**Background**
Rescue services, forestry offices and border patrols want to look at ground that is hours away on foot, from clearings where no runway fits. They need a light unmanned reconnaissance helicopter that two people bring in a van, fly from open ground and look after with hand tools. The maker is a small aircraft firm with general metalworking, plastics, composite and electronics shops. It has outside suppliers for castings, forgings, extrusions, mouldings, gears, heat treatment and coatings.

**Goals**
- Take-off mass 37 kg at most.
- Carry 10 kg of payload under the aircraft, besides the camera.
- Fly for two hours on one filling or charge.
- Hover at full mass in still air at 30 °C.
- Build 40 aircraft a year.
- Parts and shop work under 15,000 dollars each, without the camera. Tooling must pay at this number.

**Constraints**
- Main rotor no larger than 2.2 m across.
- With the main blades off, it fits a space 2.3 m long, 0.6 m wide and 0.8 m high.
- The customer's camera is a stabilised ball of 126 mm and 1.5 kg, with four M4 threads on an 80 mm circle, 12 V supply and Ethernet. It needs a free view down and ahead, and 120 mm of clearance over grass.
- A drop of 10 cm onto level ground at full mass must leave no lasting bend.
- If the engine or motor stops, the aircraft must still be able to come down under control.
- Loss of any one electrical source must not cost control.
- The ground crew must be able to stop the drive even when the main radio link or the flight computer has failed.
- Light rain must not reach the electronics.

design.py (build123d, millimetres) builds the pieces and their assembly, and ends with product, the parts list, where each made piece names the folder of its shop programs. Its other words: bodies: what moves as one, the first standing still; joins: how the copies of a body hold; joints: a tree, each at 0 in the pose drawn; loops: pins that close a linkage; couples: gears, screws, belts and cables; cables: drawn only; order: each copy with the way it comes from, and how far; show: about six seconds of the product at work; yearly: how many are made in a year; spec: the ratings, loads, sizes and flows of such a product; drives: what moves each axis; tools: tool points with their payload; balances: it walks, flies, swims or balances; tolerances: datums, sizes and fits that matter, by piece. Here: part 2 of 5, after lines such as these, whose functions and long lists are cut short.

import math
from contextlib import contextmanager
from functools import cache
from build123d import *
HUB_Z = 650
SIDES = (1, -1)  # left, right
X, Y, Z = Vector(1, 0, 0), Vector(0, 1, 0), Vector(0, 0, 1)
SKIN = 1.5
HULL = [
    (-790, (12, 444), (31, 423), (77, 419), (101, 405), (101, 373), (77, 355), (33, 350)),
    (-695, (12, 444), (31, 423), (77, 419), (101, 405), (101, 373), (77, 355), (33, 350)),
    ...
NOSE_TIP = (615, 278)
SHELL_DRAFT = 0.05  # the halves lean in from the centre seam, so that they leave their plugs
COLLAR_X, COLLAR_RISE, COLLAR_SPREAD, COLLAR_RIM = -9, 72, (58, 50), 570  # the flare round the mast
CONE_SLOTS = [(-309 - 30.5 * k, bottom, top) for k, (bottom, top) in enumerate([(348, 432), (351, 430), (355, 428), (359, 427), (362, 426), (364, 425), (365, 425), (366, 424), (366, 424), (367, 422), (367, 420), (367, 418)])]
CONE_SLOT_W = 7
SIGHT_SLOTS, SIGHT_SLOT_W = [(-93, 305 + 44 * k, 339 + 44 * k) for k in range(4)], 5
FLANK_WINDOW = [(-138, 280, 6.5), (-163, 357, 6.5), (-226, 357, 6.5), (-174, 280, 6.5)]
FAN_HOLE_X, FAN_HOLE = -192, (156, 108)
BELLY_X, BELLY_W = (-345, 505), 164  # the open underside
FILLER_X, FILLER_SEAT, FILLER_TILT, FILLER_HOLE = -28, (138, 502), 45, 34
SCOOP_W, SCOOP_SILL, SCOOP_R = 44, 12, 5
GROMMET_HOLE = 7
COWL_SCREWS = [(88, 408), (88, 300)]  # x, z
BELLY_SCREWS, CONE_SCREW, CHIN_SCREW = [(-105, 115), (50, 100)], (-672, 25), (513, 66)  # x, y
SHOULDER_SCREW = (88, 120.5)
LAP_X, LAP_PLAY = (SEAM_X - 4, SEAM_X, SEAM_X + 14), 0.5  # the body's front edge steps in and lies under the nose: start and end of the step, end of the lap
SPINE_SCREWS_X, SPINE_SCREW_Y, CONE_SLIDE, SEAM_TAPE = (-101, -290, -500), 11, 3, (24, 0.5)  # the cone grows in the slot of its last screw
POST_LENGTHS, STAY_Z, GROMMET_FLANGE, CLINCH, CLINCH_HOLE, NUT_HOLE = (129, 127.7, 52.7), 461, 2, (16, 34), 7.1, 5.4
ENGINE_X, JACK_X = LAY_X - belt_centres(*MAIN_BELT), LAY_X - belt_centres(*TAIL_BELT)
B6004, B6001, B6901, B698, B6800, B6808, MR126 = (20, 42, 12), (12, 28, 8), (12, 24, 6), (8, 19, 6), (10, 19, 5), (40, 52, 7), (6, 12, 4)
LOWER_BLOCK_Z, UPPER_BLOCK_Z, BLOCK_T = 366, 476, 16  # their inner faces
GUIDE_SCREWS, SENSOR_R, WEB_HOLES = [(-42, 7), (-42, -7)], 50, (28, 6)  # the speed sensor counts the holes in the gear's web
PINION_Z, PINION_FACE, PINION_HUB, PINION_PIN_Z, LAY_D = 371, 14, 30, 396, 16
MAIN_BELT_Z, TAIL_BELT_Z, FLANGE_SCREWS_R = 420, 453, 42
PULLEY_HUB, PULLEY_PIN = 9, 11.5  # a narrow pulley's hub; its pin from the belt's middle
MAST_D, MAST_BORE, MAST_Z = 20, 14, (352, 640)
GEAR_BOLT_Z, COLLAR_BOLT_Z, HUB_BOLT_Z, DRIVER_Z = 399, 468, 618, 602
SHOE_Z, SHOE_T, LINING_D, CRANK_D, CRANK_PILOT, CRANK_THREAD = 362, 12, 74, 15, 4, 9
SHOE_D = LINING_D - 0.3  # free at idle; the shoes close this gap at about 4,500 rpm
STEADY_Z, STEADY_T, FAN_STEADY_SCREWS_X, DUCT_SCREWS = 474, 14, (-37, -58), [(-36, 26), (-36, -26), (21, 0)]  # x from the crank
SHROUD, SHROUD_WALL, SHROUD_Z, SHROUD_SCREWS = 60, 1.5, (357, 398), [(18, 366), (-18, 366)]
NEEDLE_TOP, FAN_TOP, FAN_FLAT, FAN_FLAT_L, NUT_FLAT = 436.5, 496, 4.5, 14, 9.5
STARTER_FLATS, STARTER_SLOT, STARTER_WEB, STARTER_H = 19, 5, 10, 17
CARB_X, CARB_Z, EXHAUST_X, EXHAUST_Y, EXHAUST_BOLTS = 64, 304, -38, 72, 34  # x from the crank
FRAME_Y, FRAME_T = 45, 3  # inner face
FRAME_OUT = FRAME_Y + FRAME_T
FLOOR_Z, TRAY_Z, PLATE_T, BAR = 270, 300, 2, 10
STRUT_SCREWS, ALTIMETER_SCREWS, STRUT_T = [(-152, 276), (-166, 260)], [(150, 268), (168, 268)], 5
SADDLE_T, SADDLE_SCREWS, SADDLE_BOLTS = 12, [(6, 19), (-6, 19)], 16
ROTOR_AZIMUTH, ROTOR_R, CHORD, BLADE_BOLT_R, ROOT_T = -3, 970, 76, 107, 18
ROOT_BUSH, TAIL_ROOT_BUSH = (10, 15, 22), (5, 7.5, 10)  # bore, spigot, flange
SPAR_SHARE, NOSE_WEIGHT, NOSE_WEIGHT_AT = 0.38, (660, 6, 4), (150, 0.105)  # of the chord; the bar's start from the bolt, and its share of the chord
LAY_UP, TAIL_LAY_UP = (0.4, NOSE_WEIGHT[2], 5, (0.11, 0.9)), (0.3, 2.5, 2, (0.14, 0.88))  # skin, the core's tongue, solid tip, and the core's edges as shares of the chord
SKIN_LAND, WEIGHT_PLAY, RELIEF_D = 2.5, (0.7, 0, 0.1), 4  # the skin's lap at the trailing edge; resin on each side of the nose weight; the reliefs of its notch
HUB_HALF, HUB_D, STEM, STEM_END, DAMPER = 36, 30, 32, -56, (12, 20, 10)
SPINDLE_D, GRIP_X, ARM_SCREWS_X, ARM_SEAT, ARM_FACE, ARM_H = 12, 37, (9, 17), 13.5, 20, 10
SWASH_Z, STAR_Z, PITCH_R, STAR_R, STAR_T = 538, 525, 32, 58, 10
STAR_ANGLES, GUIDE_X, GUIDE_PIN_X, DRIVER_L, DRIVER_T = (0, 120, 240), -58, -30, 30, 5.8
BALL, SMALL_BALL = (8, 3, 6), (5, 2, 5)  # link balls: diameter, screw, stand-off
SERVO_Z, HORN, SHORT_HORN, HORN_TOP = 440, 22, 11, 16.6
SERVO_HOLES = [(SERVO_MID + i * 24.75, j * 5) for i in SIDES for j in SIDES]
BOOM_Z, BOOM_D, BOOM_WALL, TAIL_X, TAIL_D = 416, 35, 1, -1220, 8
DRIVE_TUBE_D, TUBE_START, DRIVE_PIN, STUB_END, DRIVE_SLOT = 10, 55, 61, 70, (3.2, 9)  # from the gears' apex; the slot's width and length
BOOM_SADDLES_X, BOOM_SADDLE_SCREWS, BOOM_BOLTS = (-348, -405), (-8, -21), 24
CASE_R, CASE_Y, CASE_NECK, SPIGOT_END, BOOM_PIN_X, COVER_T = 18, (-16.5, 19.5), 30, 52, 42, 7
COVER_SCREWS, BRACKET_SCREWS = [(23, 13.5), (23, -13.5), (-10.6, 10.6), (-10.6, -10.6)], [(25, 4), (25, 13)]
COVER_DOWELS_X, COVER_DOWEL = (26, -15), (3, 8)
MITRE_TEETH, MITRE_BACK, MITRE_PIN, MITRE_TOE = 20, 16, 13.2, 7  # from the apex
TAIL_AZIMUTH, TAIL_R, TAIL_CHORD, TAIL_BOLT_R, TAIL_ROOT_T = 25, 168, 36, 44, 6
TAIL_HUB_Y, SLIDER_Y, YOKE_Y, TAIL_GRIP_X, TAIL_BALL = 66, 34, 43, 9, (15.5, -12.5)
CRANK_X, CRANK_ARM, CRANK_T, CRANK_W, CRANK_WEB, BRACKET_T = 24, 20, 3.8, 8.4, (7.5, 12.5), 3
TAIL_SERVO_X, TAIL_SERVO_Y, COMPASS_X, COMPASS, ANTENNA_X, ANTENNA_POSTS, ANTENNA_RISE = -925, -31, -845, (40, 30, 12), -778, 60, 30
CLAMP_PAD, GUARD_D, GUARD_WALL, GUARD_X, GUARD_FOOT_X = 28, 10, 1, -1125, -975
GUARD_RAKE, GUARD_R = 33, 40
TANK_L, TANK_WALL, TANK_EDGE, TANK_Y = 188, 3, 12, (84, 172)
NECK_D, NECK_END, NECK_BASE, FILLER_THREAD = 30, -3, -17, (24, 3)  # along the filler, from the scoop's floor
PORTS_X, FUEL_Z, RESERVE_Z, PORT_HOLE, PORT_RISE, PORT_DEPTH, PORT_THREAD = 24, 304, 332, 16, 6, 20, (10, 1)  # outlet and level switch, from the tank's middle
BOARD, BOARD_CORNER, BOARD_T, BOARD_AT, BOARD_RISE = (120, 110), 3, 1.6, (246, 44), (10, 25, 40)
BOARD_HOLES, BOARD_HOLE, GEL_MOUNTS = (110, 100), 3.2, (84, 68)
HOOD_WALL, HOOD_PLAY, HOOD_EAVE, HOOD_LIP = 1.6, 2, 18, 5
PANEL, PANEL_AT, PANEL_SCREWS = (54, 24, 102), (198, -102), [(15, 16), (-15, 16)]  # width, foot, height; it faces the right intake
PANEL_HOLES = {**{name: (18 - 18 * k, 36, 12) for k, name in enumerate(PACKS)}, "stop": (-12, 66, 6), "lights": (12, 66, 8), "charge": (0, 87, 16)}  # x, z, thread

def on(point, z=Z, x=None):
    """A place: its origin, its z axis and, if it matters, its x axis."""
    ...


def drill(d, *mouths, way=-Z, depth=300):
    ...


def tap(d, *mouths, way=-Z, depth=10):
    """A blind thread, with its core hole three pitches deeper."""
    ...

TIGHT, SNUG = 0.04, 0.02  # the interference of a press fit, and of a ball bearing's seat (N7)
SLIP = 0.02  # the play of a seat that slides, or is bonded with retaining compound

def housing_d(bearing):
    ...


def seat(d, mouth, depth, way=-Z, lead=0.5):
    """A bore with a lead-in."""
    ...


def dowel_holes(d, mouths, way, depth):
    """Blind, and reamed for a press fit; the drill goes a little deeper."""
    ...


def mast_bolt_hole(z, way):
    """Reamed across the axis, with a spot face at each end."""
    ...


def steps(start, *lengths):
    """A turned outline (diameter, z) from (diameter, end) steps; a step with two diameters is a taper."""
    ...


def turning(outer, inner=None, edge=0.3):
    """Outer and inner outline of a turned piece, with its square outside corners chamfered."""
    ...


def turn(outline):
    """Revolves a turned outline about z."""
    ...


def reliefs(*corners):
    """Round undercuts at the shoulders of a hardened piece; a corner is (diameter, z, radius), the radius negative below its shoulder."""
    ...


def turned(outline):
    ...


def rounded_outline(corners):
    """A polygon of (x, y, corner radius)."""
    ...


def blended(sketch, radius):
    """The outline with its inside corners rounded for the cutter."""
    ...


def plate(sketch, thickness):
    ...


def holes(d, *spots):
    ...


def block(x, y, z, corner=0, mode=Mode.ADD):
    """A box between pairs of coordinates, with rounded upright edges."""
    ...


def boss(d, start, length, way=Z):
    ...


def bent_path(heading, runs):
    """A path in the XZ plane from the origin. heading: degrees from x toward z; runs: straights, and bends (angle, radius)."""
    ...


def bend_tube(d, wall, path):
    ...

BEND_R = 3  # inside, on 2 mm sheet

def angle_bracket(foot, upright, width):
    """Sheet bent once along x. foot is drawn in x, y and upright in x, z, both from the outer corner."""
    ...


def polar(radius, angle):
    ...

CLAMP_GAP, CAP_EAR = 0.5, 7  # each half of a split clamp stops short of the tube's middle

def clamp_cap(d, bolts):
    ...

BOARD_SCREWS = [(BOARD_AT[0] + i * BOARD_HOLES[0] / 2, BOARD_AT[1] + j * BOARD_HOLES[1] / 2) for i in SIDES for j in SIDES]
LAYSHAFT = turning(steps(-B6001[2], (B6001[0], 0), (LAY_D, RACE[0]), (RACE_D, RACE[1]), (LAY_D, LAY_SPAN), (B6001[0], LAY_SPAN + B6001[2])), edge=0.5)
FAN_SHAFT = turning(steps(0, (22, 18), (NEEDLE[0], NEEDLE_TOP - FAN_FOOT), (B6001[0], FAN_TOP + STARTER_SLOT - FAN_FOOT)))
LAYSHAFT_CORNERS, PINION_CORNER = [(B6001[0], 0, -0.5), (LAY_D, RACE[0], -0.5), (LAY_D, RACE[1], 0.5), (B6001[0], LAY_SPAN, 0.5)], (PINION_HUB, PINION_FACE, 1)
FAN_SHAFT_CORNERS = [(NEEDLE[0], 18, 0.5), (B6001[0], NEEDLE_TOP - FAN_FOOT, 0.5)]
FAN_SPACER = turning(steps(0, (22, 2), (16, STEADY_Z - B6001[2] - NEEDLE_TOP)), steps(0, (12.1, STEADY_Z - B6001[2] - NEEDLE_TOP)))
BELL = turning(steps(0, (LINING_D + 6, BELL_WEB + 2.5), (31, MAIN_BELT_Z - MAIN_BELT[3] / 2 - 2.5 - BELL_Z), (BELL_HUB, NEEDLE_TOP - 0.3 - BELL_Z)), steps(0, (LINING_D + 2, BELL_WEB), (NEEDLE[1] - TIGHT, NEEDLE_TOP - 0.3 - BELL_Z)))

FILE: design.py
def make_layshaft():
    with BuildPart() as shaft:
        turn(LAYSHAFT)
        reliefs(*LAYSHAFT_CORNERS)
        drill(5, (20, 0, PINION_PIN_Z - LOWER_BLOCK_Z), way=-X)
        drill(4, (20, 0, TAIL_BELT_Z - PULLEY_PIN - LOWER_BLOCK_Z), way=-X)
    return shaft.part


KEY, KEYWAY_TO = (5, 5, 10), CRANK_D / 2 + 2.3  # DIN 6885


def clutch_shoe(d):
    """Two shoes on thin necks, which fly out against the lining."""
    with BuildPart() as shoe:
        with BuildSketch():
            Circle(d / 2)
            for turn_by in (0, math.pi):
                SlotArc(Edge.make_circle(22, start_angle=math.degrees(turn_by), end_angle=math.degrees(turn_by) + 135), 9, mode=Mode.SUBTRACT)
                SlotCenterPoint(polar(32, turn_by), polar(42, turn_by), 9, mode=Mode.SUBTRACT)
                holes(13, polar(25.5, turn_by + math.radians(135)))
            holes(CRANK_D, (0, 0))
            Rectangle(KEYWAY_TO, KEY[0], align=(Align.MIN, Align.CENTER), mode=Mode.SUBTRACT)
        extrude(amount=SHOE_T)
    return shoe.part


def make_clutch_shoe():
    return clutch_shoe(SHOE_D)


def make_clutch_bell():
    return turned(BELL)


def make_fan_shaft():
    """Also the crank nut, which the running engine tightens; 40 N m and thread locker hold it against the starter."""
    top = FAN_SHAFT[0][-1][1]
    with BuildPart() as shaft:
        turn(FAN_SHAFT)
        reliefs(*FAN_SHAFT_CORNERS)
        tap(10, (0, 0, 0), way=Z, depth=CRANK_PILOT + CRANK_THREAD + 2.5)
        drill(CRANK_D, (0, 0, 0), way=Z, depth=CRANK_PILOT)  # centres it on the crank
        tap(6, (0, 0, top), depth=13)
        for side in SIDES:
            block(sorted((side * FAN_FLAT, side * 9)), (-9, 9), (top - STARTER_SLOT - FAN_FLAT_L, top), mode=Mode.SUBTRACT)  # for fan and starter
            block(sorted((side * NUT_FLAT, side * 12)), (-9, 9), (0, 18), mode=Mode.SUBTRACT)  # for a 19 mm spanner
    return shaft.part


def make_fan_spacer():
    return turned(FAN_SPACER)


def make_starter_hexagon():
    """Takes the starter's 19 mm socket; its slot straddles the fan shaft's flats."""
    with BuildPart() as coupling:
        with BuildSketch():
            RegularPolygon(STARTER_FLATS / 2, 6, major_radius=False)
        extrude(amount=STARTER_H)
        block((-FAN_FLAT - 0.05, FAN_FLAT + 0.05), (-STARTER_FLATS, STARTER_FLATS), (0, STARTER_SLOT), mode=Mode.SUBTRACT)
        drill(6.2, (0, 0, STARTER_H))
        drill(11, (0, 0, STARTER_WEB), way=Z)
    return coupling.part


def make_fan():
    top = FAN_TOP - STEADY_Z
    with BuildPart() as fan:
        boss(16, (0, 0, 0), 7)
        boss(24, (0, 0, 7), top - 7)
        boss(100, (0, 0, 7), 2)
        with BuildSketch(Plane.XY.offset(9)):
            with PolarLocations(38, 12):
                Rectangle(24, 1.6, rotation=-30)
        extrude(amount=18)
        with BuildSketch(Plane.XY.offset(27)):
            Circle(50)
            Circle(37, mode=Mode.SUBTRACT)
        extrude(amount=1.6)
        drill(12.2, (0, 0, 0), way=Z, depth=top - FAN_FLAT_L + 1)
        with BuildSketch():
            Circle(6.1)
            Rectangle(2 * FAN_FLAT + 0.2, 14, mode=Mode.INTERSECT)
        extrude(amount=top, mode=Mode.SUBTRACT)
    return fan.part


DUCT_WALL, DUCT_HALF, SPOUT = 1.6, 26.5, (82, 30, 18)  # the spout's reach, width and height


def make_duct():
    """Fan housing, with a leg down to each cylinder's shroud, and a spout that blows along the tail cone."""
    drop = SHROUD_Z[1] - 3 - STEADY_Z

    def passage(wall, mode):
        half = [(FRAME_OUT + 3 + wall, wall and 3, 0), (FRAME_OUT + 3 + wall, drop - wall, 0), (FRAME_OUT + SHROUD - 3 - wall, drop - wall, 0), (96 - wall, -10, 60), (86 - wall, 31 - wall, 26 - wall)]
        with BuildSketch(Plane.YZ, mode=Mode.PRIVATE) as section:
            add(rounded_outline(half + [(-y, z, r) for y, z, r in half[::-1]]))
        extrude(section.sketch, DUCT_HALF - wall, both=True, mode=mode)
        block((-SPOUT[0] - wall, 0), (wall - SPOUT[1] / 2, SPOUT[1] / 2 - wall), (wall and 3, SPOUT[2] - wall), mode=mode)

    with BuildPart() as duct:
        passage(0, Mode.ADD)
        boss(112, (0, 0, 0), 31)
        passage(DUCT_WALL, Mode.SUBTRACT)
        drill(112 - 2 * DUCT_WALL, (0, 0, 3), way=Z, depth=28 - DUCT_WALL)
        drill(103, (0, 0, 3), way=Z)
        drill(22, (0, 0, 3))
        drill(4.5, *[(x, y, 3) for x, y in DUCT_SCREWS])
    return duct.part


def make_cylinder_shroud():
    """Square tube between the plastic duct and the hot fins; y = 0 lies on the frame."""
    spots = [(x, 0, z - SHROUD_Z[0]) for x, z in SHROUD_SCREWS]
    with BuildPart() as shroud:
        for wall, mode in ((0, Mode.ADD), (SHROUD_WALL, Mode.SUBTRACT)):
            block((wall - SHROUD / 2, SHROUD / 2 - wall), (wall, SHROUD - wall), (0, SHROUD_Z[1] - SHROUD_Z[0]), mode=mode)
        drill(3.4, *spots, way=Y)
        drill(6.5, *[Vector(spot) + Y * SHROUD / 2 for spot in spots], way=Y)  # for screw and key
    return shroud.part


# ================================================================ Rotor head
SPINDLE_HALF = 71.4
SPINDLE = turning(steps(-SPINDLE_HALF, (SPINDLE_D, SPINDLE_HALF)), edge=0.5)
GRIP_WEB, GRIP_END, GRIP_FLAT, GRIP_PAD, THRUST = 20, 84, 16.5, (ARM_SEAT, ARM_H, 27), (12.7, 23.8, 7.5)  # a pad: its height over the axis, width, length
GRIP = turning(steps(0, (29, 33, 4), (33, 30), (33, 38, 42), (38, 76), (38, 34, GRIP_END)), steps(0, (B6901[1] + SLIP, B6901[2]), (B6901[1] - 4, B6901[2] + 0.6), (13.5, GRIP_WEB), (B6901[1] + SLIP, GRIP_END)))
TAIL_GRIP_WEB, TAIL_GRIP_END, TAIL_GRIP_FLAT, TAIL_GRIP_PAD, TAIL_THRUST = 9, 43, 9.5, (7.5, 17, 12), (6, 11.8, 4.5)
TAIL_GRIP = turning(steps(0, (15, 17, 2), (17, 14), (17, 21, 20), (21, 40), (21, 19, TAIL_GRIP_END)), steps(0, (MR126[1] + SLIP, MR126[2]), (8.5, TAIL_GRIP_WEB), (MR126[1] + SLIP, TAIL_GRIP_END)), 0.2)
FORK, TAIL_FORK = (B6901[1] + 0.1, 42, 5.5), (MR126[1] + 0.1, 21, 3)  # width, floor, corner; wider than the bearings' way in, so that the cheeks are flat
RETAINER, TAIL_RETAINER = (8.1, 16, 3), (4.1, 8, 1.5)  # hardened washers under the spindles' screws


def make_hub():
    with BuildPart() as hub:
        block((-STEM / 2, STEM / 2), (-STEM / 2, STEM / 2), (STEM_END, HUB_D / 2 + 1))
        fillet(hub.edges().filter_by(Axis.X).group_by(Axis.Z)[-1], 13)
        fillet(hub.edges().filter_by(Axis.X).group_by(Axis.Z)[0], 2)
        boss(HUB_D, (-HUB_HALF, 0, 0), 2 * HUB_HALF, X)
        drill(SPINDLE_D + 1.5, (HUB_HALF, 0, 0), way=-X)
        for side in SIDES:
            seat(DAMPER[1], (side * HUB_HALF, 0, 0), DAMPER[2], way=X * -side)
        seat(MAST_D + 0.02, (0, 0, STEM_END), MAST_Z[1] - HUB_Z - STEM_END, way=Z)
        mast_bolt_hole(HUB_BOLT_Z - HUB_Z, Y)
        drill(4, (0, STEM, DRIVER_Z - HUB_Z), way=-Y)
    return hub.part


def make_spindle():
    with BuildPart() as spindle:
        turn(SPINDLE)
        for side in SIDES:
            tap(8, (0, 0, side * SPINDLE_HALF), way=Z * -side, depth=19)
    return spindle.part


def blade_grip(outline, bolt, bolt_d, fork, flat, pad, threads):
    """z runs out along the blade, y along the bolt, and -x toward the leading edge."""
    end, (pad_x, pad_w, pad_l) = outline[0][-1][1], pad
    with BuildPart() as grip:
        turn(outline)
        with BuildSketch(Plane.YZ):
            with Locations((0, fork[1])):
                RectangleRounded(fork[0], 2 * end, fork[2], align=(Align.CENTER, Align.MIN))
        extrude(amount=2 * flat, both=True, mode=Mode.SUBTRACT)
        for side in SIDES:
            block((-flat, flat), sorted((side * flat, side * 2 * flat)), (bolt - 1.2 * bolt_d, end), mode=Mode.SUBTRACT)
        with BuildSketch(Plane.YZ.offset(-pad_x)):
            RectangleRounded(pad_w, 2 * pad_l, 4.2)
        extrude(amount=-flat, mode=Mode.SUBTRACT)  # on the main grip, a channel that keys the pitch arm
        drill(bolt_d, (0, 2 * flat, bolt), way=-Y)
        drill(threads[0], *[(-flat, 0, z) for z in threads[1]], way=X, depth=flat)
    return grip.part


def make_grip():
    return blade_grip(GRIP, BLADE_BOLT_R - GRIP_X, ROOT_BUSH[0], FORK, GRIP_FLAT, GRIP_PAD, (4, ARM_SCREWS_X))


def make_tail_grip():
    return blade_grip(TAIL_GRIP, TAIL_BOLT_R - TAIL_GRIP_X, TAIL_ROOT_BUSH[0], TAIL_FORK, TAIL_GRIP_FLAT, TAIL_GRIP_PAD, (2, [TAIL_BALL[0] - TAIL_GRIP_X]))


def make_pitch_arm():
    """Drawn about the hub's middle, on the blade that points to +x."""
    face, end = -(PITCH_R - BALL[2]), GRIP_X + 22
    with BuildPart() as arm:
        outline = rounded_outline([(end, -ARM_SEAT, 1), (GRIP_X + 5, -ARM_SEAT, 3), (GRIP_X, -16.8, 8), (20, face + 6, 8), (-5, face + 6, 1), (-5, face, 1), (26, face, 8), (GRIP_X + 4, -ARM_FACE, 6), (end, -ARM_FACE, 1)])
        extrude(outline, (ARM_H - 2 * SLIP) / 2, both=True)  # h8, in the grip's channel of H8
        drill(4.5, *[(GRIP_X + x, 0, 0) for x in ARM_SCREWS_X], way=-Y)
        drill(3, (0, 0, 0), way=-Y)
    return arm.part


def airfoil(turn_by, nose, chord, thick, full):
    """(y, z) on a section's upper side, from the nose (0) to the tail (pi). full: 0 is NACA 00xx with a blunt tail, 1 a flat root."""
    s = (1 - math.cos(turn_by)) / 2
    naca = 5 * (0.2969 * math.sqrt(s) - 0.126 * s - 0.3516 * s**2 + 0.2843 * s**3 - 0.1036 * s**4) * thick
    fat = math.sin(math.pi / 2 * min(turn_by, math.pi - turn_by, ROOT_ROUND) / ROOT_ROUND)
    return nose + s * chord, (1 - full) * (naca + BLUNT / 2 * s) + full * (thick / 2 * fat + BLUNT / 2 * s * (1 - fat))


def blade_stations(span, chord, root_t, root_w, neck, foil_from, swept_tip):
    """x, then nose, chord, thickness and fullness of each section; the bolt is at the origin."""
    root, foil = (-root_w / 2, root_w, root_t, 1), (-PITCH_AXIS * chord, chord, 0.13 * chord, 0)
    tip = [(span - 0.6 * chord, *foil), (span, -0.05 * chord, 0.7 * chord, 0.08 * chord, 0)] if swept_tip else [(span, *foil)]
    return [(-root_w / 2, *root), (neck, *root), (foil_from, *foil), *tip]


PITCH_AXIS = 0.28  # of the chord; the main blade balances just ahead of it, at 0.27
MAIN_BLADE = blade_stations(ROTOR_R - BLADE_BOLT_R, CHORD, ROOT_T, 40, 40, 130, True)
TAIL_BLADE = blade_stations(TAIL_R - TAIL_BOLT_R, TAIL_CHORD, TAIL_ROOT_T, 18, 9, 28, False)
ROOT_ROUND, BLUNT = math.pi / 3, 0.9  # the flat of the root is half its width; the trailing edge's thickness
FOIL_BREAKS = (0, ROOT_ROUND, math.pi - ROOT_ROUND, math.pi)


def blade_form(stations):
    """A blade is glass-epoxy over foam: core, spar and skin are cured as one in a closed mould of this form, then painted."""
    def section(x, *shape):
        runs = [[airfoil(a + (b - a) * k / 12, *shape) for k in range(13)] for a, b in zip(FOIL_BREAKS, FOIL_BREAKS[1:])]
        edges = [Edge.make_spline([Vector(x, y, sense * z) for y, z in run], parameters=list(range(13))) for sense in SIDES for run in runs]
        y, z = runs[-1][-1]
        return Wire([*edges, Edge.make_line((x, y, z), (x, y, -z))])

    return Solid.make_loft([section(*station) for station in stations], ruled=True)


def under_skin(stations, skin):
    """The stations of the skin's inside."""
    tip = stations[-1][0] - skin
    return [(min(x, tip), nose + skin, chord - 2 * skin - (1 - full) * SKIN_LAND, thick - 2 * skin, full) for x, nose, chord, thick, full in stations]


def spar_edge(stations):
    _, nose, chord, *_ = stations[2]
    return nose + SPAR_SHARE * chord


def blade_core(stations, lay_up):
    """The routed body of a blade. It begins with a scarf, and its tongue lies between the spar's caps"""
    skin, tongue, tip, shares = lay_up
    (start, _, root_w, root_t, _), end = stations[1], stations[-1][0] - tip
    front, rear = ([(min(x, end), nose + share * chord, 0) for x, nose, chord, *_ in stations[1:]] for share in shares)
    with BuildPart() as core:
        add(blade_form(under_skin(stations, skin)))
        extrude(rounded_outline([(*rear[0][:2], tongue / 2), *front[1:], *rear[:0:-1]]), root_t, both=True, mode=Mode.INTERSECT)
        for side in SIDES:
            block((start, end), (-root_w, spar_edge(stations)), sorted((side * tongue / 2, side * root_t)), mode=Mode.SUBTRACT)
    return core.part


def blade_root(stations, bush):
    """Rounds the heel, and leaves the hole for the bushes."""
    heel = -stations[0][0]
    with BuildSketch(mode=Mode.PRIVATE) as waste:
        Rectangle(2 * heel, 3 * heel, align=(Align.MAX, Align.CENTER))
        with Locations((0.2 * heel, 0)):
            Circle(1.19 * heel, mode=Mode.SUBTRACT)
    extrude(waste.sketch, heel, both=True, mode=Mode.SUBTRACT)
    drill(bush[1] + 0.1, (0, 0, heel))


def blade_spar(stations, lay_up, bush):
    """Unbroken rovings run from the tip round the bushes' hole and back, over the nose and along the trailing edge; cloth between the loops fills the root"""
    with BuildPart() as spar:
        add(blade_form(under_skin(stations, lay_up[0])))
        add(blade_core(stations, lay_up), mode=Mode.SUBTRACT)
        blade_root(stations, bush)
    return spar.part


def blade_skin(stations, lay_up, bush):
    """Two plies at 45 degrees, wrapped round the nose, close the section against twisting."""
    with BuildPart() as skin:
        add(blade_form(stations))
        add(blade_form(under_skin(stations, lay_up[0])), mode=Mode.SUBTRACT)
        blade_root(stations, bush)
    return skin.part


WEIGHT_AT = Vector(NOSE_WEIGHT_AT[0] + NOSE_WEIGHT[0] / 2, (NOSE_WEIGHT_AT[1] - PITCH_AXIS) * CHORD, 0)
WEIGHT_ROOM = [WEIGHT_AT + (Vector(NOSE_WEIGHT) / 2 + Vector(WEIGHT_PLAY)) * end for end in (-1, 1)]  # two corners


def weight_room():
    """A notch in the core's front edge places the bar, and the spar shuts it in; resin fills the play."""
    block(*zip(*WEIGHT_ROOM), mode=Mode.SUBTRACT)


def make_main_blade():
    with BuildPart() as core:
        add(blade_core(MAIN_BLADE, LAY_UP))
        weight_room()
        near, far = WEIGHT_ROOM
        drill(RELIEF_D, (near.X + RELIEF_D / 2, far.Y, ROOT_T), (far.X - RELIEF_D / 2, far.Y, ROOT_T))
    return core.part


def make_nose_weight():
    """The two blades of a rotor are matched by shortening their bars."""
    with BuildPart() as bar:
        Box(*NOSE_WEIGHT)
    return bar.part


def make_main_spar():
    with BuildPart() as spar:
        add(blade_spar(MAIN_BLADE, LAY_UP, ROOT_BUSH))
        weight_room()
    return spar.part


def make_main_skin():
    return blade_skin(MAIN_BLADE, LAY_UP, ROOT_BUSH)


def make_tail_blade():
    return blade_core(TAIL_BLADE, TAIL_LAY_UP)


def make_tail_spar():
    return blade_spar(TAIL_BLADE, TAIL_LAY_UP, TAIL_ROOT_BUSH)


def make_tail_skin():
    return blade_skin(TAIL_BLADE, TAIL_LAY_UP, TAIL_ROOT_BUSH)


def root_bush_outline(bush, root_t, fork):
    """One is bonded into each face of the root; their flanges fill the fork. z = 0 is the root's middle."""
    (bore, spigot, flange), face = bush, fork[0] / 2 - SLIP
    return turning(steps(0.1, (spigot, root_t / 2), (flange, face)), steps(0.1, (bore, face)), 0.2)


def make_root_bush():
    return turned(root_bush_outline(ROOT_BUSH, ROOT_T, FORK))


def make_tail_root_bush():
    return turned(root_bush_outline(TAIL_ROOT_BUSH, TAIL_ROOT_T, TAIL_FORK))


# ================================================================ Swashplate
SWIVEL_BEARING = (20, 35, 12, 29, 16)  # GE20: bore, outside, outer width, ball, inner width
RING_SEAT, SNAP_RING, KEEPER_R = STAR_Z - STAR_T / 2 - SWASH_Z, (38.5, 2.3, 1.5), 29.5  # SW 40: groove, width, thickness
RING_FOOT, RING_GROOVE = RING_SEAT - 4, (RING_SEAT - SNAP_RING[2] - 0.1, RING_SEAT)
KEEPERS = [polar(KEEPER_R, math.radians(angle)) for angle in STAR_ANGLES]  # their washers hold the bearing's outer ring
SWASH_RING = turning(steps(RING_FOOT, (B6808[0] + SNUG, RING_SEAT + B6808[2]), (43, -6), (2 * (PITCH_R - BALL[2]), 6)), steps(RING_FOOT, (31, -6), (SWIVEL_BEARING[1] - TIGHT, 6)))
SWIVEL = turning(steps(-5, (8, STEM / 2), (4.96, STEM / 2 + DRIVER_T + 0.2)), edge=0.2)


def make_swash_ring():
    with BuildPart() as ring:
        turn(SWASH_RING)
        with BuildSketch(Plane.XY.offset(RING_GROOVE[0])):
            Circle(B6808[1] / 2)
            holes(SNAP_RING[0], (0, 0))
        extrude(amount=RING_GROOVE[1] - RING_GROOVE[0], mode=Mode.SUBTRACT)
        drill(3, (PITCH_R, 0, 0), way=-X)
        drill(3, (0, PITCH_R, 0), way=-Y)
    return ring.part


def make_swash_star():
    """The ring that stands still."""
    with BuildPart() as star:
        with BuildSketch(mode=Mode.PRIVATE) as outline:
            Circle(32)
            for angle, reach in [(a, STAR_R - BALL[2]) for a in STAR_ANGLES] + [(180, 42)]:
                with Locations(polar(reach / 2, math.radians(angle))):
                    Rectangle(reach, 9, rotation=angle)
        extrude(blended(outline.sketch, 6), STAR_T / 2, both=True)
        seat(housing_d(B6808), (0, 0, -STAR_T / 2), B6808[2], way=Z)
        drill(3, *[(x, y, STAR_T / 2) for x, y in KEEPERS])
        drill(B6808[1] - 4, (0, 0, STAR_T / 2))
        for angle in STAR_ANGLES:
            out = Vector(*polar(1, math.radians(angle)))
            tap(3, out * (STAR_R - BALL[2]), way=-out, depth=9)
        drill(4 + SLIP, (GUIDE_PIN_X, 0, 0), way=-X)
    return star.part


GUIDE_H, GUIDE_SLOT = SWASH_Z + 14 - UPPER_BLOCK_Z - BLOCK_T, 7.2
GUIDE_BUSH = steps(-3.5, (11, -2), (GUIDE_SLOT - 0.2, 2), (11, 3.5)), steps(-3.5, (4.1, 3.5))


def guide_faces():
    """Foot and slotted upright of the guide that keeps the star from turning."""
    corner = BEND_R + PLATE_T
    with BuildSketch() as foot:
        add(rounded_outline([(-13, corner, 0), (13, corner, 0), (13, 23, 4), (-13, 23, 4)]))
        holes(4.5, *[(y, x - GUIDE_X) for x, y in GUIDE_SCREWS])
    with BuildSketch() as upright:
        add(rounded_outline([(-13, corner, 0), (13, corner, 0), (13, 12, 5), (9, GUIDE_H, 2), (-9, GUIDE_H, 2), (-13, 12, 5)]))
        SlotCenterPoint((0, GUIDE_H), (0, 14), GUIDE_SLOT, mode=Mode.SUBTRACT)
    return foot.sketch, upright.sketch, 26


def make_swash_guide():
    return angle_bracket(*guide_faces())


def make_guide_bush():
    return turned(GUIDE_BUSH)


def make_driver_arm():
    with BuildPart() as arm:
        with BuildSketch():
            with Locations((DRIVER_L / 2, 0)):
                SlotCenterToCenter(DRIVER_L, 10)
            holes(5, (0, 0), (DRIVER_L, 0))
        extrude(amount=DRIVER_T)
    return arm.part


def make_driver_swivel():
    with BuildPart() as swivel:
        turn(SWIVEL)
        tap(3, (0, 0, SWIVEL[0][-1][1]), depth=7)
        drill(3, (5, 0, 0), way=-X)
    return swivel.part


# ================================================================ Boom and tail
BOOM_L, BOOM_BORE = JACK_X - TAIL_X - 2 * CASE_NECK, BOOM_D - 2 * BOOM_WALL
TAIL_SHAFT_L, FAR_SEAT, MITRE_SEAT = JACK_X - TAIL_X - 2 * TUBE_START, 12, B698[1] + SLIP
STUB = turning(steps(MITRE_TOE, (TAIL_D, SPIGOT_END + 1), (TAIL_D, TAIL_D - 0.2, SPIGOT_END + 2), (TAIL_D - 0.2, STUB_END)), edge=0.4)
TAIL_SPINDLE = TAIL_GRIP_X + TAIL_GRIP_WEB + TAIL_THRUST[2] + 0.5 + MR126[2]
MITRE_SPACER = turning(steps(0, (10.8, FAR_SEAT + MITRE_TOE)), steps(0, (TAIL_D + 0.1, FAR_SEAT + MITRE_TOE)), 0.2)
TAIL_HUB = turning(steps(-TAIL_SPINDLE, (MR126[0] - 0.01, -TAIL_GRIP_X), (7.6, -8), (14, 8), (7.6, TAIL_GRIP_X), (MR126[0] - 0.01, TAIL_SPINDLE)), edge=0.2)
SLEEVE_BORE = TAIL_D + 0.03
SLEEVE = turning(steps(-4, (12.6, -3), (B6800[0] - SLIP, YOKE_Y + 3 - SLIDER_Y)), steps(-4, (SLEEVE_BORE, YOKE_Y + 3 - SLIDER_Y)), 0.2)


def make_boom():
    with BuildPart() as boom:
        boss(BOOM_D, (0, 0, 0), BOOM_L)
        drill(BOOM_BORE, (0, 0, 0), way=Z, depth=BOOM_L)
        drill(4.2, (BOOM_D, 0, BOOM_PIN_X - CASE_NECK), way=-X)
        drill(4.2, (0, BOOM_D, BOOM_L + CASE_NECK - BOOM_PIN_X), way=-Y)
    return boom.part


def make_boom_saddle():
    """The boom runs along z; +y is up."""
    with BuildPart() as saddle:
        with BuildSketch():
            add(rounded_outline([(-FRAME_Y, -27, 1), (FRAME_Y, -27, 1), (FRAME_Y, -CLAMP_GAP, 1), (-FRAME_Y, -CLAMP_GAP, 1)]))
            holes(BOOM_D, (0, 0))
        extrude(amount=SADDLE_T)
        for side in SIDES:
            tap(4, *[(side * FRAME_Y, y, SADDLE_T / 2) for y in BOOM_SADDLE_SCREWS], way=X * -side, depth=9)
            tap(4, (side * BOOM_BOLTS, -CLAMP_GAP, SADDLE_T / 2), way=-Y, depth=11)
    return saddle.part


def make_boom_cap():
    return clamp_cap(BOOM_D, BOOM_BOLTS)


PINCH_X, PINCH_LUG, SLIT = 23.5, 7, 1.5


def ring_clamp(thickness, pad):
    """A slit ring about z, its pinch screw on +x; pad is the (x, y) extent of what it carries."""
    with BuildSketch() as outline:
        Circle(BOOM_D / 2 + 4)
        with Locations((PINCH_X - 5, 0)):
            RectangleRounded(19, 2 * PINCH_LUG, 1.5)
        with Locations((sum(pad[0]) / 2, sum(pad[1]) / 2)):
            RectangleRounded(pad[0][1] - pad[0][0], pad[1][1] - pad[1][0], 1.5)
    extrude(blended(outline.sketch, 2.2), thickness / 2, both=True)
    drill(BOOM_D + 0.04, (0, 0, thickness))
    block((0, BOOM_D), (-SLIT / 2, SLIT / 2), (-thickness, thickness), mode=Mode.SUBTRACT)
    drill(3.4, (PINCH_X + 0.5, 0, 0), way=Y)
    drill(3, (PINCH_X + 0.5, 0, 0), way=-Y, depth=PINCH_LUG)

def make_boom_clamp():
    with BuildPart() as clamp:
        ring_clamp(8, ((-7, 7), (-CLAMP_PAD, 0)))
        drill(4, (0, 0, 0), way=-Y)
    return clamp.part


SOCKET_FLOOR, SOCKET_END = 21, 36


def make_guard_socket():
    with BuildPart() as clamp:
        ring_clamp(14, ((-8, 8), (-SOCKET_END, 0)))
        drill(GUARD_D + 0.1, (0, -SOCKET_FLOOR, 0), way=-Y)
    return clamp.part


CRANK_DROP = CASE_R + BRACKET_T + 0.1  # the top of the bellcrank's lower prong, under the boom's axis
PUSHROD_DROP = CRANK_DROP + CRANK_T + BALL[2]
SERVO_SEAT = HORN_TOP + BALL[2] - PUSHROD_DROP


def make_servo_clamp():
    with BuildPart() as clamp:
        ring_clamp(8, ((TAIL_SERVO_Y - 9.5, 0), (SERVO_SEAT, SERVO_SEAT + 9)))
        tap(3, *[(TAIL_SERVO_Y + y, SERVO_SEAT, 0) for _, y in SERVO_HOLES[:2]], way=Y, depth=6.5)
    return clamp.part


RAKE_COS, RAKE_SIN = polar(1, math.radians(GUARD_RAKE))
GUARD_RISE = (26 + 25 * RAKE_SIN + 118 * RAKE_COS + 2 * GUARD_R * RAKE_SIN - 25 * (1 - RAKE_SIN) + SOCKET_FLOOR - CLAMP_PAD - GUARD_D / 2) / RAKE_COS
GUARD_PATH = (-90, [26, (-GUARD_RAKE, 25), 118, (180, GUARD_R), GUARD_RISE, (GUARD_RAKE - 90, 25), 42])


def make_tail_guard():
    with BuildPart() as guard:
        bend_tube(GUARD_D, GUARD_WALL, bent_path(*GUARD_PATH))
        drill(4.5, (GUARD_FOOT_X - GUARD_X, 0, 0), depth=30)
    return guard.part


GUARD_PLUG = turning(steps(-7, (GUARD_D - 2 * GUARD_WALL - 0.2, 7)))


def make_guard_plug():
    """Keeps the guard's screw from crushing the tube"""
    with BuildPart() as plug:
        turn(GUARD_PLUG)
        drill(4.5, (GUARD_D, 0, 0), way=-X)
    return plug.part


def case_outline():
    with BuildSketch(Plane.XZ) as outline:
        Circle(CASE_R)
        Rectangle(CASE_NECK, 2 * CASE_R, align=(Align.MIN, Align.CENTER))
    return outline.sketch


def make_mitre_case():
    """Drawn about the gears' apex: the boom lies toward +x, the cover on -y."""
    near, far = CASE_Y
    with BuildPart() as case:
        extrude(Pos(0, near, 0) * case_outline(), far - near, dir=Y)
        boss(BOOM_BORE - 0.2, (CASE_NECK, 0, 0), SPIGOT_END - CASE_NECK, X)
        with BuildSketch(Plane.XZ.offset(-near)):
            add(rounded_outline([(-12, -12, 11.99), (MITRE_BACK - 1, -12, 3.2), (MITRE_BACK - 1, 12, 3.2), (-12, 12, 11.99)]))
        extrude(amount=near - FAR_SEAT, mode=Mode.SUBTRACT)
        drill(MITRE_SEAT, (0, FAR_SEAT, 0), way=Y, depth=B698[2])
        drill(B698[1] - 3, (0, FAR_SEAT, 0), way=Y)
        seat(MITRE_SEAT, (SPIGOT_END, 0, 0), SPIGOT_END - MITRE_BACK, way=-X)
        drill(B698[1] - 3, (SPIGOT_END, 0, 0), way=-X, depth=SPIGOT_END - 10)
        drill(4, (BOOM_PIN_X, near, 0), way=Y)
        tap(3, *[(x, near, z) for x, z in COVER_SCREWS], way=Y, depth=8)
        dowel_holes(COVER_DOWEL[0], [(x, near, 0) for x in COVER_DOWELS_X], Y, COVER_DOWEL[1] / 2)
        for side in SIDES:
            tap(3, *[(x, y, side * CASE_R) for x, y in BRACKET_SCREWS], way=Z * -side, depth=6)
    return case.part


def make_mitre_cover():
    near = CASE_Y[0]
    with BuildPart() as cover:
        extrude(Pos(0, near, 0) * case_outline(), COVER_T, dir=-Y)
        boss(23.9, (0, near, 0), 1.5, Y)  # pilot
        seat(MITRE_SEAT, (0, near + 1.5, 0), near + 1.5 + MITRE_BACK + B698[2], way=-Y)
        drill(B698[1] - 3, (0, near, 0), way=-Y)
        drill(3.4, *[(x, near, z) for x, z in COVER_SCREWS], way=-Y)
        drill(COVER_DOWEL[0] + SLIP, *[(x, near, 0) for x in COVER_DOWELS_X], way=-Y)
    return cover.part


def make_tail_shaft():
    """Its slotted ends slide on the stub shafts' pins, so that no length of the boom can shift the mitre gears."""
    width, length = DRIVE_SLOT
    with BuildPart() as shaft:
        boss(DRIVE_TUBE_D, (0, 0, 0), TAIL_SHAFT_L)
        drill(TAIL_D, (0, 0, 0), way=Z, depth=TAIL_SHAFT_L)
        for end, way in ((0, X), (TAIL_SHAFT_L, Y)):
            with BuildSketch(Plane((0, 0, end), x_dir=Z, z_dir=way)):
                SlotOverall(2 * length, width)
            extrude(amount=DRIVE_TUBE_D, both=True, mode=Mode.SUBTRACT)
    return shaft.part


def make_stub_shaft():
    with BuildPart() as shaft:
        turn(STUB)
        drill(2.5, (TAIL_D, 0, MITRE_PIN), way=-X)
        drill(3, (TAIL_D, 0, DRIVE_PIN), way=-X)
    return shaft.part


def cross_shaft_outline(pin):
    return turning(steps(-FAR_SEAT - B698[2], (TAIL_D, pin + 6)), edge=0.4)


JACK_PIN = TAIL_BELT_Z + PULLEY_PIN - BOOM_Z


def cross_shaft(pin):
    with BuildPart() as shaft:
        turn(cross_shaft_outline(pin))
        drill(2.5, (TAIL_D, 0, MITRE_PIN), (TAIL_D, 0, pin), way=-X)
    return shaft.part


def make_jackshaft():
    return cross_shaft(JACK_PIN)


def make_output_shaft():
    return cross_shaft(TAIL_HUB_Y)


def make_mitre_spacer():
    return turned(MITRE_SPACER)


def make_tail_hub():
    with BuildPart() as hub:
        turn(TAIL_HUB)
        drill(TAIL_D + 0.02, (0, 10, 0), way=-Y)
        drill(2.5, (10, 0, 0), way=-X)
        for side in SIDES:
            tap(4, (0, 0, side * TAIL_SPINDLE), way=Z * -side, depth=10)
    return hub.part


def make_pitch_sleeve():
    return turned(SLEEVE)


LINK_T, RING_LUG = 3, 18


def make_pitch_yoke():
    with BuildPart() as yoke:
        with BuildSketch(mode=Mode.PRIVATE) as outline:
            Circle(8)
            for side in SIDES:
                x, y = TAIL_BALL[0], TAIL_BALL[1] + LINK_T / 2 + 0.1
                add(rounded_outline([(side * a, side * b, r) for a, b, r in [(0, -4, 0), (x - 4, y, 1), (x + 3, y, 1), (x + 3, y + 6.5, 2), (3, 4, 0)]]))
        extrude(blended(outline.sketch, 2.2), 3, both=True)
        boss(12.6, (0, 0, -3), YOKE_Y - SLIDER_Y - 5, -Z)
        drill(B6800[0], (0, 0, 3))
        for side in SIDES:
            drill(2, (side * TAIL_BALL[0], side * -15, 0), way=Y * side, depth=16)
    return yoke.part


def make_pitch_ring():
    with BuildPart() as ring:
        with BuildSketch(mode=Mode.PRIVATE) as outline:
            Circle(11.5)
            Rectangle(7, 2 * RING_LUG)
        extrude(blended(outline.sketch, 3.2), 3, both=True)
        seat(B6800[1] + SLIP, (0, 0, -3), B6800[2], way=Z, lead=0.3)
        drill(B6800[1] - 3, (0, 0, 3))
        for side in SIDES:
            tap(3, (0, side * RING_LUG, 0), way=Y * -side, depth=5.5)
    return ring.part


CRANK_EYE, STUD_R = SMALL_BALL[0] + 0.1, CRANK_DROP + CRANK_T / 2
CRANK_REACH, CRANK_SLOT = CRANK_X + 0.5, (CRANK_X + 0.2, 1.8)  # the lower eye's arc straddles the shaft; the upper slot's middle and length


def make_bellcrank():
    """A fork, drawn about the middle of its pivot. It pushes the pitch ring by two opposite studs, so that the sleeve can't cock."""
    with BuildPart() as crank:
        with BuildSketch(mode=Mode.PRIVATE) as prong:
            with Locations((-CRANK_X / 2 - 0.5, 0)):
                SlotCenterToCenter(CRANK_X + 1, CRANK_W)
            Rectangle(CRANK_WEB[1], CRANK_W, align=(Align.MIN, Align.CENTER))
        with BuildSketch(mode=Mode.PRIVATE) as lower:
            add(prong.sketch)
            with Locations((0, CRANK_ARM / 2)):
                SlotCenterToCenter(CRANK_ARM, CRANK_W, rotation=90)
        extrude(prong.sketch, CRANK_DROP + CRANK_T, both=True)
        extrude(Pos(0, 0, -CRANK_DROP) * blended(lower.sketch, 5.2), CRANK_T, dir=-Z)
        block((-2 * CRANK_X, CRANK_WEB[0]), (-CRANK_W, CRANK_W), (-CRANK_DROP, CRANK_DROP), mode=Mode.SUBTRACT)  # milled to the height measured over the brackets, plus 0.2
        drill(4.02, (0, 0, 2 * CRANK_DROP))
        drill(CRANK_EYE, (-CRANK_REACH, 0, 0))
        with BuildSketch():
            with Locations((-CRANK_SLOT[0], 0)):
                SlotCenterToCenter(CRANK_SLOT[1], CRANK_EYE)
        extrude(amount=2 * CRANK_DROP, mode=Mode.SUBTRACT)
        drill(3, (0, CRANK_ARM, 0))
    return crank.part


def make_crank_bracket():
    with BuildSketch() as outline:
        add(rounded_outline([(CRANK_X - 5, -SLIDER_Y - 5, 4.9), (CRANK_X + 5, -SLIDER_Y - 5, 4.9), (30, 19, 3), (17, 19, 3)]))
        holes(3.4, *BRACKET_SCREWS)
        holes(3, (CRANK_X, -SLIDER_Y))
    return plate(outline.sketch, BRACKET_T)


SILENCER_LUG = 14


def make_silencer_hanger():
    """Stainless, to keep the heat from the shell; the hot silencers grow 2.4 mm in its slots."""
    reach = EXHAUST_Y - SILENCER_LUG
    with BuildSketch() as outline:
        RectangleRounded(20, 2 * reach + 12, 5)
        holes(4.5, (0, 0))
        with Locations((-1, reach), (-1, -reach)):
            SlotCenterToCenter(5, 5.3, mode=Mode.SUBTRACT)
        holes(CLINCH_HOLE, *[(0, side * CONE_SCREW[1]) for side in SIDES])
    return plate(outline.sketch, PLATE_T)


def make_antenna_plate():
    with BuildSketch() as outline:
        Circle(28)
        SlotCenterToCenter(ANTENNA_POSTS, 14)
        holes(4.5, (ANTENNA_POSTS / 2, 0), (-ANTENNA_POSTS / 2, 0))
        holes(3.4, (0, 15), (0, -15))
        holes(8, (12, 0))
    return plate(outline.sketch, PLATE_T)


# ================================================================ Tanks and sensor mounts
FILLER = Plane((FILLER_X, *FILLER_SEAT), X, (0, *polar(1, math.radians(FILLER_TILT))))
TANK_FILLER = Pos(-FILLER_X, 0, 0) * FILLER.location
CAP_D, CAP_TOP, CAP_DOME, CAP_HOLLOW = 48, 38, 17, (12, 22)  # hollow: diameter, end
CAP_SEAL = (20, 28, 2)
CAP_SHOULDER = NECK_END + 0.8 * CAP_SEAL[2]  # squeezes the seal by a fifth
CAP = steps(NECK_END - 12, (FILLER_THREAD[0] - 3, FILLER_THREAD[0], NECK_END - 10.5), (FILLER_THREAD[0], NECK_END - 3), (CAP_SEAL[0], CAP_SHOULDER), (30, 11), (CAP_D - 6, CAP_D, 14), (CAP_D, CAP_TOP)), steps(NECK_END - 12, CAP_HOLLOW, (3, CAP_TOP))  # vented


def tank_section(bottom=FLOOR_Z, heel=TANK_EDGE + 1):
    _, y, z = FILLER.from_local_coords((0, 0, NECK_BASE))
    inner, outer, top = *TANK_Y, 512
    return rounded_outline([(inner, bottom, heel), (outer, bottom, 26), (outer, y + z - outer, 22), (y + z - top, top, TANK_EDGE + 1), (inner, top, TANK_EDGE + 1)])


def tank_form(inset=0):
    with BuildPart() as form:
        with BuildSketch(Plane.YZ):
            add(tank_section())
            if inset:
                offset(amount=-inset)
        extrude(amount=TANK_L / 2 - inset, both=True)
        fillet(form.edges().group_by(Axis.X)[0] + form.edges().group_by(Axis.X)[-1], TANK_EDGE - inset)
    return form.part


TANK_PORTS = [on((PORTS_X, TANK_Y[0], z), -Y, X) for z in (FUEL_Z, RESERVE_Z)]
FILLER_NECK = turning(steps(NECK_BASE - TANK_WALL, (NECK_D, NECK_BASE), (NECK_D + 8, NECK_BASE + 3), (NECK_D, NECK_END)), steps(NECK_BASE - TANK_WALL, (FILLER_THREAD[0], NECK_END)), 0.2)
TANK_BOSS = turning(steps(PORT_RISE - PORT_DEPTH, (PORT_HOLE, 0), (PORT_HOLE + 5, PORT_RISE)), steps(PORT_RISE - PORT_DEPTH, (PORT_THREAD[0], PORT_RISE)), 0.2)


def make_tank():
    """Its threads are in turned fittings, which are spin-welded into these holes."""
    with BuildPart() as tank:
        add(tank_form())
        add(tank_form(TANK_WALL), mode=Mode.SUBTRACT)
        drill(NECK_D, (TANK_FILLER * Pos(0, 0, NECK_END)).position, way=-FILLER.z_dir, depth=30)
        drill(PORT_HOLE, *[port.position - Y for port in TANK_PORTS], way=Y, depth=10)
    return tank.part


def make_filler_neck():
    return turned(FILLER_NECK)


def make_tank_boss():
    return turned(TANK_BOSS)


def make_filler_cap():
    with BuildPart() as cap:
        turn(CAP)
        fillet(cap.edges().group_by(Axis.Z)[-1].sort_by(SortBy.RADIUS)[-1], CAP_DOME)
    return cap.part


SONAR_AT, SONAR_SCREWS, SONAR_FOOT_SCREWS = (-253, -30, 138), [(9, 0), (-9, 0)], [(12, BAR / 2), (-12, BAR / 2)]


def make_sonar_strut():
    """Drawn in x and z, about the height sensor's top."""
    (x1, z1), (x2, z2) = top = [(x - SONAR_AT[0], z - SONAR_AT[2]) for x, z in STRUT_SCREWS]
    with BuildSketch() as outline:
        add(rounded_outline([(-20, -2, 3), (20, -2, 3), (20, 13, 6), (x1 + 15, z1, 6), (x1 - 4, z1 + 15, 6), (x2 - 11, z2 + 3, 10), (46, 80, 60), (-20, 20, 8)]))
        holes(4.5, *top, *SONAR_FOOT_SCREWS)
    return plate(outline.sketch, STRUT_T)


def make_sonar_foot():
    heel = -FRAME_OUT - SONAR_AT[1]
    with BuildPart() as foot:
        block((-20, 20), (heel, 14), (0, BAR), 2)
        drill(3.4, *[(x, y, BAR) for x, y in SONAR_SCREWS])
        drill(7, (0, 0, BAR))
        tap(4, *[(x, heel, z) for x, z in SONAR_FOOT_SCREWS], way=Y, depth=9)
    return foot.part


ALTIMETER_TOP, ALTIMETER_TILT, ALTIMETER_L, ALTIMETER_SPACING = (180, 205), 40, 94, (12, 36)
ALTIMETER_WAY = Vector(math.sin(math.radians(ALTIMETER_TILT)), 0, -math.cos(math.radians(ALTIMETER_TILT)))
ALTIMETER_BOLTS = [(ALTIMETER_TOP[0] + ALTIMETER_WAY.X * s, ALTIMETER_TOP[1] + ALTIMETER_WAY.Z * s) for s in ALTIMETER_SPACING]


def make_altimeter_bracket():
    with BuildSketch() as outline:
        add(rounded_outline([(140, 276, 6), (178, 276, 6), (192, 208, 30), (218, 176, 6), (202, 162, 6), (168, 200, 30)]))
        holes(4.5, *ALTIMETER_SCREWS, *ALTIMETER_BOLTS)
    return plate(outline.sketch, STRUT_T)


def make_board():
    """The power board and the autopilot board have one outline. Both are lacquered once tested, and the barometer gets a cap of open foam."""
    with BuildSketch() as outline:
        RectangleRounded(*BOARD, BOARD_CORNER)
        with GridLocations(*BOARD_HOLES, 2, 2):
            Circle(BOARD_HOLE / 2, mode=Mode.SUBTRACT)
    return plate(outline.sketch, BOARD_T)


def make_power_board():
    return make_board()


def make_autopilot_board():
    return make_board()


def make_board_plate():
    """Floats on four gel mounts, with both boards and their hood."""
    with BuildSketch() as outline:
        RectangleRounded(*BOARD, BOARD_CORNER)
        RectangleRounded(GEL_MOUNTS[0] - 18, GEL_MOUNTS[1] + 12, 8, mode=Mode.SUBTRACT)
        for spacing, d in ((BOARD_HOLES, 3.4), (GEL_MOUNTS, 4.5)):
            with GridLocations(*spacing, 2, 2):
                Circle(d / 2, mode=Mode.SUBTRACT)
    return plate(outline.sketch, PLATE_T)


def make_hood():
    """Sheds what falls through hatch and slots, and shuts out the left intake's draught; the cables come in under its eaves, aft and on the right."""
    x, y = [(-size / 2 - HOOD_EAVE, size / 2 + HOOD_PLAY) for size in BOARD]
    grown = lambda span: (span[0] - HOOD_WALL, span[1] + HOOD_WALL)
    drop = sum(BOARD_RISE) + 2 * BOARD_T
    with BuildPart() as hood:
        block(grown(x), grown(y), (-drop, HOOD_WALL), 3 + HOOD_WALL)
        block(x, y, (-drop, 0), 3, Mode.SUBTRACT)
        block((x[0] - 9, x[1] - 4), (y[0] - 9, y[1] - 4), (-drop, -HOOD_LIP), mode=Mode.SUBTRACT)
        drill(3.4, *[(a - BOARD_AT[0], b - BOARD_AT[1], HOOD_WALL) for a, b in BOARD_SCREWS])
    return hood.part


def panel_faces():
    """Foot and upright of the switch panel."""
    (width, depth, height), corner = PANEL, BEND_R + PLATE_T
    leg = lambda length: rounded_outline([(-width / 2, corner, 0), (width / 2, corner, 0), (width / 2, length, 5), (-width / 2, length, 5)])
    with BuildSketch() as foot:
        add(leg(depth))
        holes(4.5, *PANEL_SCREWS)
    with BuildSketch() as upright:
        add(leg(height))
        for x, z, d in PANEL_HOLES.values():
            holes(d + 0.2, (x, z))
    return foot.sketch, upright.sketch, width


def make_switch_panel():
    return angle_bracket(*panel_faces())


# ================================================================ Shell
def blend(points, t):
    """The cubic B-spline over these control points, at t."""
    i = min(int(t), len(points) - 3)
    u = t - i
    weights = ((1 - u) ** 3, 3 * u**3 - 6 * u * u + 4, 3 * (u + u * u - u**3) + 1, u**3)
    return tuple(sum(w * p[k] for w, p in zip(weights, points[i - 1 : i + 3])) / 6 for k in range(3))


@cache
def hull_net():
    tip_x, tip_z = NOSE_TIP
    last_x, *last = HULL[-1]
    rows = [*HULL, (tip_x, *[(0, tip_z)] * len(last)), (last_x + 6, *[(-y, 2 * tip_z - z) for y, z in last])]
    return [[(x, -y, z) for y, z in half[1::-1]] + [(x, y, z) for y, z in half] + [(x, -y, z) for y, z in half[:-3:-1]] for x, *half in rows]


def hull_point(along, around):
    """A point of the left skin. along counts rows; around runs from 0 on the spine to 7 on the keel."""
    net, i = hull_net(), min(int(along), len(hull_net()) - 3)
    x, y, z = blend([blend(row, around + 1.5) for row in net[i - 1 : i + 3]], along - i + 1)
    reach = math.hypot((x - COLLAR_X) / COLLAR_SPREAD[0], y / COLLAR_SPREAD[1])
    draft = SHELL_DRAFT * y * math.exp(-((y / 70) ** 2)) * math.cos(math.pi * around / 7)
    return Vector(x, y, z - draft + COLLAR_RISE * math.exp(-reach * reach) * (around < 3))


def hull_section(along, inset):
    """The left half of a section, inset from the skin; an inset one closes a little past the centre plane."""
    steps = [k / 8 for k in range(20)] + [2.5 + k / 4 for k in range(19)]
    points = [hull_point(along, v) for v in steps]
    if inset:
        normals = [(hull_point(along + 0.01, v) - p).cross(hull_point(along, v + 0.01) - hull_point(along, v - 0.01)).normalized() for v, p in zip(steps, points)]
        lean = sum(n.X for n in normals) / len(normals) if along > len(HULL) - 2 else 0
        points = [p - X * inset * lean - Vector(0, n.Y, n.Z) * inset * (1 - n.X * lean) / (1 - n.X * n.X) for p, n in zip(points, normals)]
    top, keel = points[0], points[-1]
    back = [keel, keel - Y * inset, top - Y * inset, top] if inset else [keel, top]
    return Wire([Edge.make_spline(points, parameters=steps), *(Edge.make_line(a, b) for a, b in zip(back, back[1:]))])


@cache
def hull(first, last, inset=0):
    """The solid left half between two rows."""
    count = round((last - first) * 5)
    return Solid.make_loft([hull_section(first + (last - first) * k / count, inset) for k in range(count + 1)])


def scoop(grown=0):
    """The recess in the shoulder that the filler cap sits in."""
    with BuildPart() as recess:
        with BuildSketch(FILLER.offset(-grown)):
            Rectangle(SCOOP_W + grown, 200)
        with BuildSketch(FILLER.offset(60)):
            Rectangle(SCOOP_W + 84 + 2.5 * grown, 200)
        loft()
        sill = Plane(FILLER.from_local_coords((0, 24, 0)), X, (0, math.sin(math.radians(SCOOP_SILL)), math.cos(math.radians(SCOOP_SILL))))
        split(bisect_by=sill.offset(-grown))
        fillet(recess.edges(), SCOOP_R + grown)
    return recess.part


def along_at(x):
    """The place in the lines plan of the section at x."""
    first, last = 1, len(HULL)
    for _ in range(40):
        middle = (first + last) / 2
        first, last = (middle, last) if hull_point(middle, 3).X < x else (first, middle)
    return first


@cache
def body_plug(inset=0):
    """Centre body and tail cone as one solid half, longer than the finished piece."""
    step = SKIN + LAP_PLAY
    lap = [hull_section(along_at(x), inset + deeper) for x, deeper in zip((*LAP_X, LAP_X[2] + 12), (0, step, step, step))]
    return hull(1, along_at(LAP_X[0]), inset) - scoop(inset) + Solid.make_loft(lap, ruled=True)


def nose_plug(inset=0):
    return hull(9.8, len(HULL) - 0.06, inset)


def upright_slots(slots, width, corner):
    with BuildSketch() as sketch:
        for x, bottom, top in slots:
            with Locations((x, (bottom + top) / 2)):
                RectangleRounded(width, top - bottom, corner)
    return sketch.sketch


def belly_opening():
    return Pos(sum(BELLY_X) / 2, 0) * SlotOverall(BELLY_X[1] - BELLY_X[0], BELLY_W, mode=Mode.PRIVATE)


@cache
def body_cutouts():
    """Outlines that are routed from the side (x, z), from above and from below (x, y)."""
    with BuildSketch() as side:
        add(upright_slots(CONE_SLOTS, CONE_SLOT_W, 3))
        add(upright_slots(SIGHT_SLOTS, SIGHT_SLOT_W, 2.2))
        add(rounded_outline(FLANK_WINDOW))
        with Locations(*COWL_SCREWS):
            RectangleRounded(18, 18, 5)  # notches in the lap, for the nose's mounts
    with BuildSketch() as above:
        with Locations((FAN_HOLE_X, 0)):
            Ellipse(FAN_HOLE[0] / 2, FAN_HOLE[1] / 2)
        with Locations(SHOULDER_SCREW):
            RectangleRounded(18, 30, 5)
        with Locations(*[(x, SPINE_SCREW_Y) for x in SPINE_SCREWS_X]):
            Circle(GROMMET_HOLE / 2)
    with BuildSketch() as below:
        add(belly_opening())
        with Locations(*BELLY_SCREWS):
            Circle(GROMMET_HOLE / 2)
        with Locations(CONE_SCREW):
            SlotCenterToCenter(CONE_SLIDE, GROMMET_HOLE)
    return side.sketch, above.sketch, below.sketch
